We keep getting asked for a small wooden pedestal console for narrow halls: somewhere to put keys, post, a lamp or a vase, with its back to the wall. The buyers do up 1930s houses and flats, so it should have a deco look with steps and curves, in a warm brown. Many of them rent, so no drilling into walls. Standing in the hall you shouldn't see any metal. I expect about 120 a year, made in batches of ten. It'll retail around €950, so we have to make it for under €380.

It can take up to 700 mm of wall and stand out 300 mm at most. People squeeze past with bags, so nothing that catches a hip. Put the surface between 800 and 1050 mm up. It should carry 25 kg in the middle and a hand leaning with 8 kg anywhere along the edge. Post mustn't slip down behind, so give it at least 50 mm of height along the back. One person has to get it upstairs, so under 20 kg. Old floors are never flat, and rocking is the complaint we hear most, so that comes first. I'd also like it to take a 10 degree tilt in any direction, empty, before it goes over. These halls go from damp summers to dry heating, and it mustn't split.

We're a normal furniture joinery: saws, planers, spindle moulder, lathe, CNC router, veneer press, steam box, spray booth. The timber yard has the usual hardwoods, softwoods and boards, and there are metalworkers, glass cutters and fittings suppliers nearby.

The designer's answer:

## What a narrow hall asks

The loads are small, but their levers are long. I take 25 kg as 250 N at the middle of the top and the leaning hand as 80 N at the outermost edge. The rest is about balance: a shallow piece with its mass high up, on a floor that isn't flat, with no wall fixing.

I settle on a top face 940 mm up and an envelope of 630 x 270 mm. I estimate 19.2 kg (188 N), with the centre of mass 95 mm from the wall and 522 mm up.

## Options weighed

| Choice | Taken | Alternative | Why the alternative loses |
|---|---|---|---|
| Base | T with three toes | Four-toed cross, pedestal at mid-depth | At 300 mm deep it would tilt back about 14° without added steel (150 mm over 585 mm), but four toes rock on an uneven floor |
| Top | Half-moon | 630 x 270 rectangle | Its corners catch hips, and about 120 N on one lifts a toe, against 209 N for the half-moon |
| Pedestal | Two flat boards forming a T | Solid flared column | Needs a 220 x 126 mm blank and adds about 2 kg |
| Material | Solid oak | Veneered board | The edge mouldings would cut through the veneer |

Rocking comes first in the brief, so three toes win, although the cross is better against tipping backwards.

## Three toes and their triangle

The cross foot is 440 mm long and lies against the wall. The front foot reaches 262 mm from the wall. The front toe stands on 50 x 84 mm. The rear toes stand only on the 42 mm next to the wall, and their front half is cut back by 3 mm. If the full 84 mm bore, a ridge under the front edge would leave the centre of mass only 11 mm in front of it, and a light touch at the back would rock the console. Between the toes the soles are hollowed by 2 mm, running out over the last 20 mm before each toe, so that a bump doesn't become a fourth foot.

The triangle's diagonal side passes 137 mm from the centre of mass. The top's front corners overhang that line by 123 mm, so a toe lifts at 188 x 137 / 123 = 209 N on the very corner. The hand is 80 N.

## A column from two flat boards

A 32 mm board stands parallel to the wall, and a 44 mm rib stands edge-on at its centre. Both follow one flare. The board is 92 mm wide at the foot and 220 mm at the top. The rib stands out 30 mm below and 94 mm above. Flat blanks and stock cutters give the curved look without carving or a bent lamination, which serves the cost.

The flare also makes the seat. The rib ends 152 mm from the wall, and the middle of the top is at 146 mm, so the 25 kg load lands on the seat, though near its front edge, and the glued tenon keeps the back of the seat closed.

At the foot, the board has a tenon 70 mm wide and 20 mm thick. Cutter reliefs leave a neck of 58 mm. The hand on the end of the back rail gives 80 N x 315 mm = 25 Nm. On a section modulus of 11,000 mm³ that is 2.3 MPa, if the neck carried it alone. That is low for oak. Forwards, the 25 kg load lies 58 mm beyond the rib's foot, which ends 46 mm from the pedestal's axis. The tenon's glue then pulls 250 x 58 / 46 = 315 N on about 5,600 mm² of cheek, or 0.06 MPa.

## Letting the oak move

I allow 1.5% movement across the grain over a year. Over the top's 248 mm depth that is 3.7 mm. Top, sub-top, rail and crest therefore all have their grain along the wall and move together.

The board's grain is upright and crosses the sub-top's. Gluing its full 220 mm shoulder would hold back 3.3 mm of movement. Only the 70 mm tenon is glued, which leaves about 1 mm. The shoulders stay dry, and bear and slide. The upper tenon passes through the 45 mm sub-top and stops 1 mm below the top, so a shrinking sub-top doesn't push it against the top.

Six screws hold the top from below. Four in round holes fix its place, and two in slots with 4 mm of travel take up any difference.

## The front foot's joint

With 25 kg on the top, the floor pushes the front toe up with (250 x 125 + 188 x 74) / 216 = 209 N. At 153 mm from the joint that is 32 Nm, pressing at the top and pulling at the bottom.

Twin tenons carry it, one set low at 35 mm above the floor. Their cheeks lie level, because upright cheeks would meet end grain in the cross foot. The lower tenon pulls 32 Nm / 0.167 m = 192 N on about 3,800 mm² of cheek, or 0.05 MPa. The pocket for the steel in the sole starts 30 mm in front of the joint, so the tenons keep whole oak behind them.

## Something to stop the post

The back rail, 22 x 56 mm, is glued and screwed to the top's rear edge and stands 16 mm above its face. A thinner crest sits in a groove in the rail. It has a central hump and two dips, and at the dips the back is still 58 mm above the top.

## Making ten at a time

At 120 a year no special tooling pays. Outlines are arcs for the CNC router, and the sub-top's moulding is cut in passes with a ball mill.

| Piece | Material | Process | What it asks of the shape |
|---|---|---|---|
| Top | Edge-glued oak, 40 mm | CNC from both faces | Stock 5 mm edge radius; wood left over the screw tips |
| Sub-top | Edge-glued oak, 45 mm | CNC from both faces | Moulding open from below; relieved mortise corners |
| Back rail | Oak, 22 mm | Routed flat, groove on edge, holes in a jig | Round-ended groove |
| Crest | Oak, 16 mm | CNC, lying flat | Hollows wider than the cutter |
| Pedestal board | Edge-glued oak, 32 mm | CNC from both faces | Relieved tenon roots |
| Rib | Oak, 44 mm | CNC; dowel holes in a jig | Straight glue edge |
| Cross foot | Solid oak, 84 mm | Routed flat, then upright; sole rebated on the spindle moulder | Steps open from above; rebate running right through |
| Front foot | Solid oak, 84 mm | Tenons and pocket first, while the block is square; then the profile | Round-ended tenons; relieved pocket corners |
| Weight | Stainless steel bar, 60 x 60 x 90 mm | Sawn and drilled by a metalworker | Two stepped holes, open from below |

All the oak is stained warm brown under satin varnish, with the front foot darker.

Bought parts are six fluted beech dowels 10 x 40, eight stainless pan head screws 5 x 55, six of them with wide M5 washers, and four countersunk screws 4 x 45.

## Putting it together

1. Glue the front foot into the cross foot, then screw the weight into the front foot from below.
2. Put one dowel in the cross foot. Separately, glue the rib to the board on three dowels.
3. Lower the pedestal into the base.
4. Put two dowels in the rib's head and lower the sub-top over them and the tenon.
5. Lay on the top and drive six screws from below. The nearest ones have 39 mm between axis and pedestal, for the driver.
6. Glue and screw the rail from behind, then glue in the crest.

## Against the brief

| Target | Verdict |
|---|---|
| 700 mm wide, 300 mm deep | Met: 630 and 270 |
| Surface 800 to 1050 mm up | Met: 940 |
| Nothing that catches a hip | Met at the front: corners of 170 mm radius in plan. The rail's ends stand 12 mm past the top, but only within 22 mm of the wall |
| 25 kg in the middle | Met by calculation; rated 300 N. With the hand on the front edge as well, the tenon's glue pulls (250 x 58 + 80 x 182) / 46 = 632 N, or 0.11 MPa, and glued oak holds over 1 MPa even with crossed grain |
| 8 kg anywhere on the edge | Met by calculation: 2.3 MPa at the tenon's neck, where oak breaks at about 90; a toe lifts only at 209 N on a front corner |
| 50 mm at the back | Met: 58 at the lowest point |
| Under 20 kg | To be weighed: 19.2 by estimate, and oak varies by more than the 0.8 left |
| No rocking | Met for bumps up to 2 mm between the toes and 3 mm under the rear toes' front half; less in the 20 mm beside each toe. Still to be tried |
| 10° tilt in any direction | Met by calculation forwards and sideways: 14° or more. Not shown backwards: 10.3° rests on estimated masses, and a centre of mass 3 mm nearer the wall would miss. Still to be tried; if it falls short, the steel must grow, within the 20 kg |
| No metal seen | Met: screws are under the sub-top and on the wall face, and the weight is in the front foot's sole |
| No wall fixing | Met for normal use; missed for homes with small children, where a strap is advised, and that needs a hole in the wall |
| No splitting | To be tested over a heating season |
| Deco look, warm brown | Met: stepped and curved outlines, brown stain |
| Under €380 | Not costed, so not shown; flat blanks, stock cutters and bought fixings serve it |

The backward tilt is the price of three toes with the pedestal near the wall. In oak alone the console would weigh 17 kg and go over at 8°: ten degrees would need the centre of mass 585 x tan 10° = 103 mm from the wall, and it would be at 86. So 2.5 kg of steel sits in the front foot's sole, in place of 0.3 kg of oak: centred 162 mm from the wall, it gives (17 x 86 + 2.2 x 162) / 19.2 = 95 mm at 522 mm up, or 10.3°. It is stainless, as plain steel rusts in damp oak and blackens it. Where a skirting leaves a gap, a push of 19 N at the top lifts the front toe, and then the wall stops it. A pull of 27 N diagonally forwards also lifts a toe, and there is no wall on that side. Owners with small children should strap it to the wall, so a strap must come with every console. Heavy things belong near the middle. A skirting board holds the console off the wall by its own thickness.

The model that follows has no strap yet, and five things hold up its release:

1. Try a console for rocking and for 10° backwards, clear of the wall, and weigh it.
2. Work out the pull of a child hanging on the front edge, and choose the strap for it.
3. Ask the buyer whether homes with small children may have that one hole in the wall.
4. Cost the timber, steel, bought parts, strap and hours for a batch of ten against €380.
5. Keep a console through a heating season and look for splits.

design.py (build123d, millimetres) builds the pieces and their assembly, and ends with product, the parts list, where each made piece names the folder of its shop programs. Its other words: bodies: what moves as one, the first standing still; joins: how the copies of a body hold; order: each copy with the way it comes from, and how far; carries: the load of its use; yearly: how many are made in a year; spec: the ratings, loads, sizes and flows of such a product.

FILE: design.py
"""Half-moon console in solid oak, to stand with its back, y = 0, against a wall.

It stands a tilt of 14 degrees forwards and sideways, and of 10 backwards, by the weight in its front foot.
"""
from build123d import *

WIDTH, DEPTH, HEIGHT = 630, 270, 940
EDGE_R = 2  # softened edges
FIT = 0.2  # play, off each tenon and the tongue
END_GAP = 1  # under tenons, tongue, dowels and screw tips

# Back rail and crest
RAIL_H = 56
RAIL_T, CREST_T = 22, 16
CREST_W, CREST_H, CREST_END_H = 624, 78, 52
HUMP_R, HUMP_ANGLE = 430, 18
CLIP_W, CLIP_H = 10, 7
GROOVE_L, GROOVE_W, GROOVE_DEPTH = 600, 8, 12
TONGUE_L, TONGUE_ROOT_R = 581, 6  # the round roots centre the crest between the groove's ends

# Top and sub-top: the grain runs along the wall
TOP_W, TOP_D, TOP_T, TOP_EDGE_R = 606, DEPTH - RAIL_T, 40, 5
SIDE_R, CORNER_R, FRONT_R = 400, 170, 680
SUB_T, SUB_INSET = 45, 31  # the sub-top runs on under the rail to the wall
OVOLO_R, STEP_H, STEP_INSET, STEP_R = 27, 6, 65, 3

# Feet: one profile, measured from the pedestal's axis and the floor
FOOT_L, FOOT_H, FOOT_T = 220, 202, 84
TOE_H, HOLLOW_R = 50, 66
LEDGE_L, LEDGE_H = 158, 116
KNEE_L, KNEE_H, KNEE_R = 138, 180, 52
CAP_L, COVE_R = 70, 9
LIP_R, FOOT_EDGE_R = 5, 4
SOLE_RELIEF, PAD_L, RELIEF_RUN = 2, 50, 20  # the soles are hollow, so that only the three toes stand
TOE_RELIEF = 3  # under the cross foot's front half, so that the rear toes stand next to the wall

# Pedestal: board and rib share one flare, given as half widths of the board
PEDESTAL_H = HEIGHT - TOP_T - SUB_T - FOOT_H
FLARE_LOW, FLARE_MID, FLARE_TOP = 46, 68, 110
FLARE_MID_H, FLARE_R, FLAT_H = 425, 2300, 37
BOARD_T = 32
RIB_T = 44  # the rib's side outline repeats the board's flare

# Joints
TENON_W, TENON_T, TENON_L = 70, 20, 55  # the board's tenons
HEAD_TENON_L = SUB_T - END_GAP  # the upper one goes through the sub-top
HEAD_TENON_PLAY = 0.6  # across its width, as the rib's dowels place the sub-top sideways
LEAD_R = 2  # lead-in on the tenons' ends
RELIEF_R, RELIEF_IN = 6, 4  # cutter reliefs at tenon roots and mortise corners
FOOT_TENON_W, FOOT_TENON_T, FOOT_TENON_L = 60, 20, 50  # twin tenons, their cheeks along the cross foot's grain
FOOT_TENONS_Z = (35, 115)
DOWEL_D, DOWEL_L, DOWEL_PLAY = 10, 40, 0.1
RIB_DOWELS_Z = (60, 310, 560)
BASE_DOWEL_Y = -28  # from the pedestal's axis
HEAD_DOWELS = [(0, -50), (0, -90)]  # between rib and sub-top
DOWEL_DEPTH = DOWEL_L / 2 + END_GAP

# Screws: places in x and y from the pedestal's axis
SCREW_D, CLEAR_D, PILOT_D = 5, 5.5, 3.5
TOP_SCREW_L = 55
FIXED_SCREWS = [(x, -55) for x in (-195, -65, 65, 195)]  # a driver clears board and rib
SLOT_SCREWS = [(-90, -130), (90, -130)]
CBORE_D, CBORE_DEPTH, SLOT_TRAVEL = 16, 20, 4
WASHER_D, WASHER_BORE, WASHER_T = 15, 5.3, 1.2  # DIN 9021 M5, wide enough to bridge the slots
PAN_D, PAN_H = 9.5, 4
RAIL_SCREW_D, RAIL_SCREW_L, RAIL_CLEAR_D, RAIL_PILOT_D = 4, 45, 4.5, 2.8
RAIL_SCREWS_X = (-255, -85, 85, 255)
SINK = 0.5  # countersunk heads lie this far under the face
RAIL_CSINK_D = 2 * (RAIL_SCREW_D + SINK)
TOP_PILOT_L = TOP_SCREW_L - WASHER_T - (SUB_T - CBORE_DEPTH) + END_GAP
RAIL_PILOT_L = RAIL_SCREW_L + SINK - RAIL_T + END_GAP

# Weight: a steel bar in the front foot's sole, against tipping backwards
WEIGHT_W, WEIGHT_L, WEIGHT_H = 60, 90, 60
POCKET_W, POCKET_L = 62, 92  # room for the oak to shrink round the steel
WEIGHT_Y = -120  # from the pedestal's axis
WEIGHT_Z = SOLE_RELIEF + END_GAP
WEIGHT_SCREWS = [(0, -25), (0, 25)]  # from the weight's middle, in line with the grain
WEIGHT_BORE_D, WEIGHT_BORE_DEPTH = 12, 35
WEIGHT_PILOT_L = TOP_SCREW_L - (WEIGHT_H - WEIGHT_BORE_DEPTH) + END_GAP

AXIS_Y = -FOOT_T / 2  # the pedestal's axis, from the wall
TOP_BACK = -RAIL_T - AXIS_Y  # the top's rear edge, from that axis
SUB_Z, TOP_Z = FOOT_H + PEDESTAL_H, HEIGHT - TOP_T


def half_moon(inset, back):
    """The top's outline, drawn in by inset and cut off straight at y = back."""
    with BuildSketch() as outline:
        with Locations(Location((0, TOP_BACK - TOP_D + FRONT_R), 90)):
            Circle(FRONT_R - inset)
        split(bisect_by=Plane.XZ.offset(-back))
        for side in (-1, 1):
            with Locations(Location((side * (TOP_W / 2 - SIDE_R), TOP_BACK), 90)):
                Circle(SIDE_R - inset, mode=Mode.INTERSECT)
        fillet(outline.vertices().sort_by(Axis.Y)[:2], CORNER_R - inset)
    return outline.sketch


def foot_profile():
    """Relieved sole, toe, hollow, ledge, knee and coved cap, on one side of the pedestal's axis."""
    with BuildSketch() as profile:
        with BuildLine():
            sole = Polyline((CAP_L - COVE_R, FOOT_H), (0, FOOT_H), (0, SOLE_RELIEF), (FOOT_L - PAD_L - RELIEF_RUN, SOLE_RELIEF))
            run_out = TangentArc(sole @ 1, (FOOT_L - PAD_L, 0), tangent=(1, 0))
            Polyline(run_out @ 1, (FOOT_L, 0), (FOOT_L, TOE_H))
            RadiusArc((FOOT_L, TOE_H), (LEDGE_L, LEDGE_H), HOLLOW_R)
            Polyline((LEDGE_L, LEDGE_H), (KNEE_L, LEDGE_H), (KNEE_L, KNEE_H - KNEE_R))
            RadiusArc((KNEE_L, KNEE_H - KNEE_R), (KNEE_L - KNEE_R, KNEE_H), -KNEE_R)
            Polyline((KNEE_L - KNEE_R, KNEE_H), (CAP_L, KNEE_H), (CAP_L, FOOT_H - COVE_R))
            RadiusArc((CAP_L, FOOT_H - COVE_R), (CAP_L - COVE_R, FOOT_H), COVE_R)
        make_face()
        lips = [(FOOT_L, TOE_H), (LEDGE_L, LEDGE_H), (CAP_L, FOOT_H - COVE_R), (CAP_L - COVE_R, FOOT_H)]
        fillet([profile.vertices().sort_by_distance(lip)[0] for lip in lips], LIP_R)
    return profile.sketch


def flare_profile(start):
    """The pedestal's flare, from a straight edge that lies start away from the axis."""
    with BuildSketch() as profile:
        with BuildLine():
            waist = RadiusArc((FLARE_LOW, 0), (FLARE_MID, FLARE_MID_H), FLARE_R)
            flare = TangentArc(waist @ 1, (FLARE_TOP, PEDESTAL_H - FLAT_H), tangent=waist % 1)
            Polyline(flare @ 1, (FLARE_TOP, PEDESTAL_H), (start, PEDESTAL_H), (start, 0), waist @ 0)
        make_face()
    return profile.sketch


def board_mortise():
    """Mortise for the board's square tenons, with relieved corners."""
    with BuildSketch() as mortise:
        Rectangle(TENON_W, TENON_T)
        with GridLocations(TENON_W - 2 * RELIEF_IN, TENON_T - 2 * RELIEF_IN, 2, 2):
            Circle(RELIEF_R)
    return mortise.sketch


def screw_holes(width):
    """Round holes that fix the top, and slots that let it swell across its grain."""
    with BuildSketch() as holes:
        with Locations(*FIXED_SCREWS):
            Circle(width / 2)
        with Locations(*SLOT_SCREWS):
            SlotCenterToCenter(SLOT_TRAVEL, width, rotation=90)
    return holes.sketch


def side_edges(part, axis):
    """The edges round the two faces that look along axis."""
    faces = part.faces().sort_by(axis)
    return faces[0].outer_wire().edges() + faces[-1].outer_wire().edges()


def make_top():
    with BuildPart() as top:
        extrude(half_moon(0, TOP_BACK), TOP_T, dir=(0, 0, 1))
        fillet(side_edges(top, Axis.Z).filter_by(GeomType.CIRCLE), TOP_EDGE_R)
        with Locations(*FIXED_SCREWS, *SLOT_SCREWS):
            Hole(PILOT_D / 2, TOP_PILOT_L)
        with Locations(Plane.ZX.offset(TOP_BACK)), Locations(*[(TOP_T / 2, x) for x in RAIL_SCREWS_X]):
            Hole(RAIL_PILOT_D / 2, RAIL_PILOT_L)
    return top.part


def make_sub_top():
    """Glued on the board's through tenon and the rib's dowels; the board's shoulders stay dry, so that it can swell."""
    with BuildPart() as sub:
        with BuildSketch(Plane.XY.offset(STEP_H)):
            add(half_moon(SUB_INSET, -AXIS_Y))
        extrude(amount=SUB_T - STEP_H)
        fillet(sub.edges().group_by(Axis.Z)[0].filter_by(GeomType.CIRCLE), OVOLO_R)
        extrude(half_moon(STEP_INSET, -AXIS_Y), STEP_H, dir=(0, 0, 1))
        fillet(sub.edges().group_by(Axis.Z)[0].filter_by(GeomType.CIRCLE), STEP_R)
        extrude(board_mortise(), SUB_T, mode=Mode.SUBTRACT)
        with Locations(*HEAD_DOWELS):
            Hole(DOWEL_D / 2, DOWEL_DEPTH)
        extrude(screw_holes(CBORE_D), CBORE_DEPTH, mode=Mode.SUBTRACT)
        extrude(screw_holes(CLEAR_D), SUB_T, mode=Mode.SUBTRACT)
    return sub.part


def make_back_rail():
    with BuildPart() as rail:
        with BuildSketch():
            Rectangle(WIDTH, RAIL_T)
        extrude(amount=RAIL_H)
        fillet(rail.faces().sort_by(Axis.Y)[0].edges().sort_by(Axis.Z)[1:], EDGE_R)
        with BuildSketch(Plane.XY.offset(RAIL_H)):
            SlotOverall(GROOVE_L, GROOVE_W)
        extrude(amount=-GROOVE_DEPTH, mode=Mode.SUBTRACT)
        with Locations(Plane.ZX.offset(RAIL_T / 2)), Locations(*[(TOP_T / 2, x) for x in RAIL_SCREWS_X]):
            CounterSinkHole(RAIL_CLEAR_D / 2, RAIL_CSINK_D / 2, counter_sink_angle=90)
    return rail.part


def make_crest():
    end = CREST_W / 2
    with BuildPart() as crest:
        with BuildSketch(Plane.XZ):
            with BuildLine():
                hump = JernArc((0, CREST_H), (1, 0), HUMP_R, -HUMP_ANGLE)
                dip = TangentArc(hump @ 1, (end - CLIP_W, CREST_END_H), tangent=hump % 1)
                Polyline(dip @ 1, (end, CREST_END_H - CLIP_H), (end, 0), (0, 0))
                mirror(about=Plane.YZ)
            make_face()
        extrude(amount=CREST_T / 2, both=True)
        fillet([e for e in side_edges(crest, Axis.Y) if e.center().Z > 1], EDGE_R)
        with BuildSketch(Plane.XZ):
            Rectangle(TONGUE_L, GROOVE_DEPTH - END_GAP, align=(Align.CENTER, Align.MAX))
            Rectangle(TONGUE_L + 2 * TONGUE_ROOT_R, TONGUE_ROOT_R, align=(Align.CENTER, Align.MAX))
            with Locations((0, -TONGUE_ROOT_R)), GridLocations(TONGUE_L + 2 * TONGUE_ROOT_R, 0, 2, 1):
                Circle(TONGUE_ROOT_R, mode=Mode.SUBTRACT)
        extrude(amount=(GROOVE_W - FIT) / 2, both=True)
    return crest.part


def make_pedestal_board():
    with BuildPart() as board:
        with BuildSketch(Plane.XZ):
            add(flare_profile(0))
            mirror(about=Plane.YZ)
        extrude(amount=BOARD_T / 2, both=True)
        fillet([e for e in side_edges(board, Axis.Y) if 1 < e.center().Z < PEDESTAL_H - 1], EDGE_R)
        with BuildSketch(Plane.XZ):
            for shoulder, way, length, play in ((0, -1, TENON_L, FIT), (PEDESTAL_H, 1, HEAD_TENON_L, HEAD_TENON_PLAY)):
                with Locations((0, shoulder + way * length / 2)):
                    Rectangle(TENON_W - play, length)
                with Locations((0, shoulder + way * RELIEF_R)), GridLocations(TENON_W - play, 0, 2, 1):
                    Circle(RELIEF_R, mode=Mode.SUBTRACT)
        extrude(amount=(TENON_T - FIT) / 2, both=True)
        fillet(side_edges(board, Axis.Z).filter_by(Axis.X), LEAD_R)
        with Locations(Plane.XZ.offset(BOARD_T / 2)), Locations(*[(0, z) for z in RIB_DOWELS_Z]):
            Hole(DOWEL_D / 2, DOWEL_DEPTH)
    return board.part


def make_rib():
    with BuildPart() as rib:
        with BuildSketch(Plane.YZ.rotated((0, 0, 180))):
            add(flare_profile(BOARD_T / 2))
        extrude(amount=RIB_T / 2, both=True)
        fillet([e for e in side_edges(rib, Axis.X) if e.bounding_box().max.Y < -BOARD_T], EDGE_R)
        with Locations(Plane.XZ.offset(BOARD_T / 2)), Locations(*[(0, z) for z in RIB_DOWELS_Z]):
            Hole(DOWEL_D / 2, DOWEL_DEPTH)
        with Locations((0, BASE_DOWEL_Y)):
            Hole(DOWEL_D / 2, DOWEL_DEPTH)
        with Locations((0, 0, PEDESTAL_H)), Locations(*HEAD_DOWELS):
            Hole(DOWEL_D / 2, DOWEL_DEPTH)
    return rib.part


def make_cross_foot():
    with BuildPart() as foot:
        with BuildSketch(Plane.XZ):
            add(foot_profile())
            mirror(about=Plane.YZ)
        extrude(amount=FOOT_T / 2, both=True)
        fillet([e for e in side_edges(foot, Axis.Y) if e.center().Z > SOLE_RELIEF + 1], FOOT_EDGE_R)
        with Locations((0, -FOOT_T / 2, FOOT_H)):  # the cap's edge stays square where the front foot meets it
            Box(FOOT_T, FOOT_EDGE_R, FOOT_EDGE_R, align=(Align.CENTER, Align.MIN, Align.MAX))
        with BuildSketch(Plane.XY.offset(FOOT_H)):
            add(board_mortise())
        extrude(amount=-TENON_L - END_GAP, mode=Mode.SUBTRACT)
        with BuildSketch(Plane.XZ.offset(FOOT_T / 2)), Locations(*[(0, z) for z in FOOT_TENONS_Z]):
            SlotOverall(FOOT_TENON_W, FOOT_TENON_T)
        extrude(amount=-FOOT_TENON_L - END_GAP, mode=Mode.SUBTRACT)
        Box(3 * FOOT_L, FOOT_T, 2 * TOE_RELIEF, align=(Align.CENTER, Align.MAX, Align.CENTER), mode=Mode.SUBTRACT)
        with Locations((0, BASE_DOWEL_Y, FOOT_H)):
            Hole(DOWEL_D / 2, DOWEL_DEPTH)
    return foot.part


def make_front_foot():
    shoulder = Plane.XZ.offset(FOOT_T / 2)
    with BuildPart() as foot:
        with BuildSketch(Plane.YZ.rotated((0, 0, 180))):
            add(foot_profile())
        extrude(amount=FOOT_T / 2, both=True)
        split(bisect_by=shoulder)
        fillet([e for e in side_edges(foot, Axis.X) if e.center().Z > SOLE_RELIEF + 1 and e.center().Y < -FOOT_T / 2 - 1], FOOT_EDGE_R)
        with BuildSketch(shoulder), Locations(*[(0, z) for z in FOOT_TENONS_Z]):
            SlotOverall(FOOT_TENON_W - FIT, FOOT_TENON_T - FIT)
        extrude(amount=-FOOT_TENON_L)
        fillet(foot.edges().group_by(Axis.Y)[-1], LEAD_R)
        with BuildSketch(), Locations((0, WEIGHT_Y)):
            Rectangle(POCKET_W, POCKET_L)
            with GridLocations(POCKET_W - 2 * RELIEF_IN, POCKET_L - 2 * RELIEF_IN, 2, 2):
                Circle(RELIEF_R)
        extrude(amount=WEIGHT_Z + WEIGHT_H, mode=Mode.SUBTRACT)
        with Locations((0, WEIGHT_Y, WEIGHT_Z + WEIGHT_H)), Locations(*WEIGHT_SCREWS):
            Hole(PILOT_D / 2, WEIGHT_PILOT_L)
    return foot.part


def make_weight():
    with BuildPart() as weight:
        Box(WEIGHT_W, WEIGHT_L, WEIGHT_H, align=(Align.CENTER, Align.CENTER, Align.MIN))
        with Locations(*WEIGHT_SCREWS):
            Hole(CLEAR_D / 2, WEIGHT_H + 1)
            Hole(WEIGHT_BORE_D / 2, WEIGHT_BORE_DEPTH)
    return weight.part


def make_dowel():
    with BuildPart() as dowel:  # 10 over its flutes; drawn plain, less the room that they leave for glue
        Cylinder((DOWEL_D - DOWEL_PLAY) / 2, DOWEL_L)
        chamfer(dowel.edges().filter_by(GeomType.CIRCLE), 1)
    return dowel.part


def make_rail_screw():
    d, length = RAIL_SCREW_D, RAIL_SCREW_L
    with BuildPart() as screw:  # without its cross recess
        with BuildSketch(Plane.XZ):
            Polygon((0, 0), (0, -length), (d / 2, 1.2 * d - length), (d / 2, -d / 2), (d, 0), align=None)
        revolve(axis=Axis.Z)
    return screw.part


def make_top_screw():
    r, length = SCREW_D / 2, TOP_SCREW_L
    with BuildPart() as screw:  # without its cross recess
        with BuildSketch(Plane.XZ):
            Polygon((0, PAN_H), (0, -length), (r, SCREW_D - length), (r, 0), (PAN_D / 2, 0), (PAN_D / 2, PAN_H), align=None)
        revolve(axis=Axis.Z)
        fillet(screw.edges().sort_by(Axis.Z)[-1], PAN_H / 2)
    return screw.part


def make_washer():
    with BuildPart() as washer:
        with BuildSketch():
            Circle(WASHER_D / 2)
            Circle(WASHER_BORE / 2, mode=Mode.SUBTRACT)
        extrude(amount=WASHER_T)
    return washer.part


if __name__ == "__main__":
    dowel, washer, top_screw, rail_screw = make_dowel(), make_washer(), make_top_screw(), make_rail_screw()
    upward = [Location((x, AXIS_Y + y, SUB_Z + CBORE_DEPTH - WASHER_T), (180, 0, 0)) for x, y in FIXED_SCREWS + SLOT_SCREWS]
    assembly = Compound(children=[
        Location((0, AXIS_Y, 0)) * make_cross_foot(),  # Cross foot-1
        Location((0, AXIS_Y, 0)) * make_front_foot(),  # Front foot-1
        Location((0, AXIS_Y + WEIGHT_Y, WEIGHT_Z)) * make_weight(),  # Weight-1
        Location((0, AXIS_Y, FOOT_H)) * make_pedestal_board(),  # Pedestal board-1
        Location((0, AXIS_Y, FOOT_H)) * make_rib(),  # Rib-1
        Location((0, AXIS_Y, SUB_Z)) * make_sub_top(),  # Sub-top-1
        Location((0, AXIS_Y, TOP_Z)) * make_top(),  # Top-1
        Location((0, -RAIL_T / 2, TOP_Z)) * make_back_rail(),  # Back rail-1
        Location((0, -RAIL_T / 2, TOP_Z + RAIL_H)) * make_crest(),  # Crest-1
        *[Location((0, AXIS_Y - BOARD_T / 2, FOOT_H + z), (90, 0, 0)) * dowel for z in RIB_DOWELS_Z],  # Dowel
        Location((0, AXIS_Y + BASE_DOWEL_Y, FOOT_H)) * dowel,  # Dowel-4
        *[Location((x, AXIS_Y + y, SUB_Z)) * dowel for x, y in HEAD_DOWELS],  # Dowel
        *[place * top_screw for place in upward],  # Top screw
        *[Location((x, AXIS_Y + WEIGHT_Y + y, WEIGHT_Z + WEIGHT_BORE_DEPTH), (180, 0, 0)) * top_screw for x, y in WEIGHT_SCREWS],  # Top screw
        *[place * Location((0, 0, -WASHER_T)) * washer for place in upward],  # Washer
        *[Location((x, -SINK, TOP_Z + TOP_T / 2), (-90, 0, 0)) * rail_screw for x in RAIL_SCREWS_X],  # Rail screw
    ])


def copies(name, count):
    return [f"{name}-{n + 1}" for n in range(count)]


STAIN, DARK_STAIN = "#94522a oak", "#63351f oak"
UP, DOWN, FRONT, BACK = [0, 0, 1], [0, 0, -1], [0, -1, 0], [0, 1, 0]
NEAR_EDGE = [(0, -220), (210, -165)]  # a leaning hand, about 50 inside the curved edge
product = {
    "name": "Half-moon oak pedestal console",
    "yearly": 120,
    "pieces": {
        "Cross foot": {"folder": "cross_foot", "material": "oak", "finish": STAIN},
        "Front foot": {"folder": "front_foot", "material": "oak", "finish": DARK_STAIN},
        "Weight": {"folder": "weight", "material": "stainless steel 304", "finish": "stainless steel"},
        "Pedestal board": {"folder": "pedestal_board", "material": "oak", "finish": STAIN},  # two edge-glued strips, drawn as one
        "Rib": {"folder": "rib", "material": "oak", "finish": STAIN},
        "Sub-top": {"folder": "sub_top", "material": "oak", "finish": STAIN},  # three edge-glued strips, drawn as one
        "Top": {"folder": "top", "material": "oak", "finish": STAIN},  # three edge-glued strips, drawn as one
        "Back rail": {"folder": "back_rail", "material": "oak", "finish": STAIN},
        "Crest": {"folder": "crest", "material": "oak", "finish": STAIN},
        "Dowel": {"bought": f"fluted beech dowel {DOWEL_D} x {DOWEL_L}", "material": "beech", "finish": "beech", "grams": 2},
        "Top screw": {"bought": f"pan head wood screw {SCREW_D} x {TOP_SCREW_L}, cross recess", "material": "stainless steel 304",
                      "finish": "stainless steel", "grams": 8,
                      "threads": [{"male": True, "d": SCREW_D, "pitch": -2.25, "from": [0, 0, 0], "to": [0, 0, -TOP_SCREW_L]}]},
        "Washer": {"bought": "large washer DIN 9021 M5", "material": "stainless steel 304", "finish": "stainless steel", "grams": 1.5},
        "Rail screw": {"bought": f"WOOD {RAIL_SCREW_D}x{RAIL_SCREW_L}", "finish": "stainless steel"},
    },
    "bodies": {"console": []},

    "joins": [
        ["Front foot-1", "Cross foot-1", "glue"],
        ["Pedestal board-1", "Cross foot-1", "glue"],  # on the 70 wide tenon only; the shoulders stay dry
        ["Rib-1", "Pedestal board-1", "glue"],
        *[[dowel, piece, "glue"] for dowel in copies("Dowel", 3) for piece in ("Pedestal board-1", "Rib-1")],
        ["Dowel-4", "Cross foot-1", "glue"],
        ["Dowel-4", "Rib-1", "glue"],
        ["Sub-top-1", "Pedestal board-1", "glue"],  # on the 70 wide tenon only; the shoulders are varnished and just bear
        *[[dowel, piece, "glue"] for dowel in ("Dowel-5", "Dowel-6") for piece in ("Rib-1", "Sub-top-1")],
        ["Back rail-1", "Top-1", "glue"],
        ["Crest-1", "Back rail-1", "glue"],
    ],
    "order": [
        {"put": ["Cross foot-1"]},
        {"put": ["Front foot-1"], "from": FRONT, "travel": 60},
        {"put": ["Weight-1"], "from": DOWN, "travel": 70},
        {"put": ["Top screw-7", "Top screw-8"], "from": DOWN, "travel": 100},
        {"put": ["Dowel-4"], "from": UP, "travel": 30},
        {"group": "pedestal", "steps": [
            {"put": ["Pedestal board-1"]},
            {"put": copies("Dowel", 3), "from": FRONT, "travel": 30},
            {"put": ["Rib-1"], "from": FRONT, "travel": 30}]},
        {"put": ["@pedestal"], "from": UP, "travel": 70},
        {"put": ["Dowel-5", "Dowel-6"], "from": UP, "travel": 30},
        {"put": ["Sub-top-1"], "from": UP, "travel": 60},
        {"put": ["Top-1"], "from": UP, "travel": 30},
        {"put": copies("Washer", 6), "from": DOWN, "travel": 30},
        {"put": copies("Top screw", 6), "from": DOWN, "travel": 85},
        {"put": ["Back rail-1"], "from": BACK, "travel": 30},
        {"put": copies("Rail screw", 4), "from": BACK, "travel": 60},
        {"put": ["Crest-1"], "from": UP, "travel": 20},
    ],
    "carries": [{"on": ["Top-1"], "newtons": 300}],  # over the middle of the top; near its edge the rating is 100
    "spec": {"size": [WIDTH, DEPTH, TOP_Z + RAIL_H + CREST_H], "grams": 19200,
             "loads": [{"on": "Top-1", "newtons": 100, "way": DOWN, "at": [x, y, HEIGHT]} for x, y in NEAR_EDGE]},
}
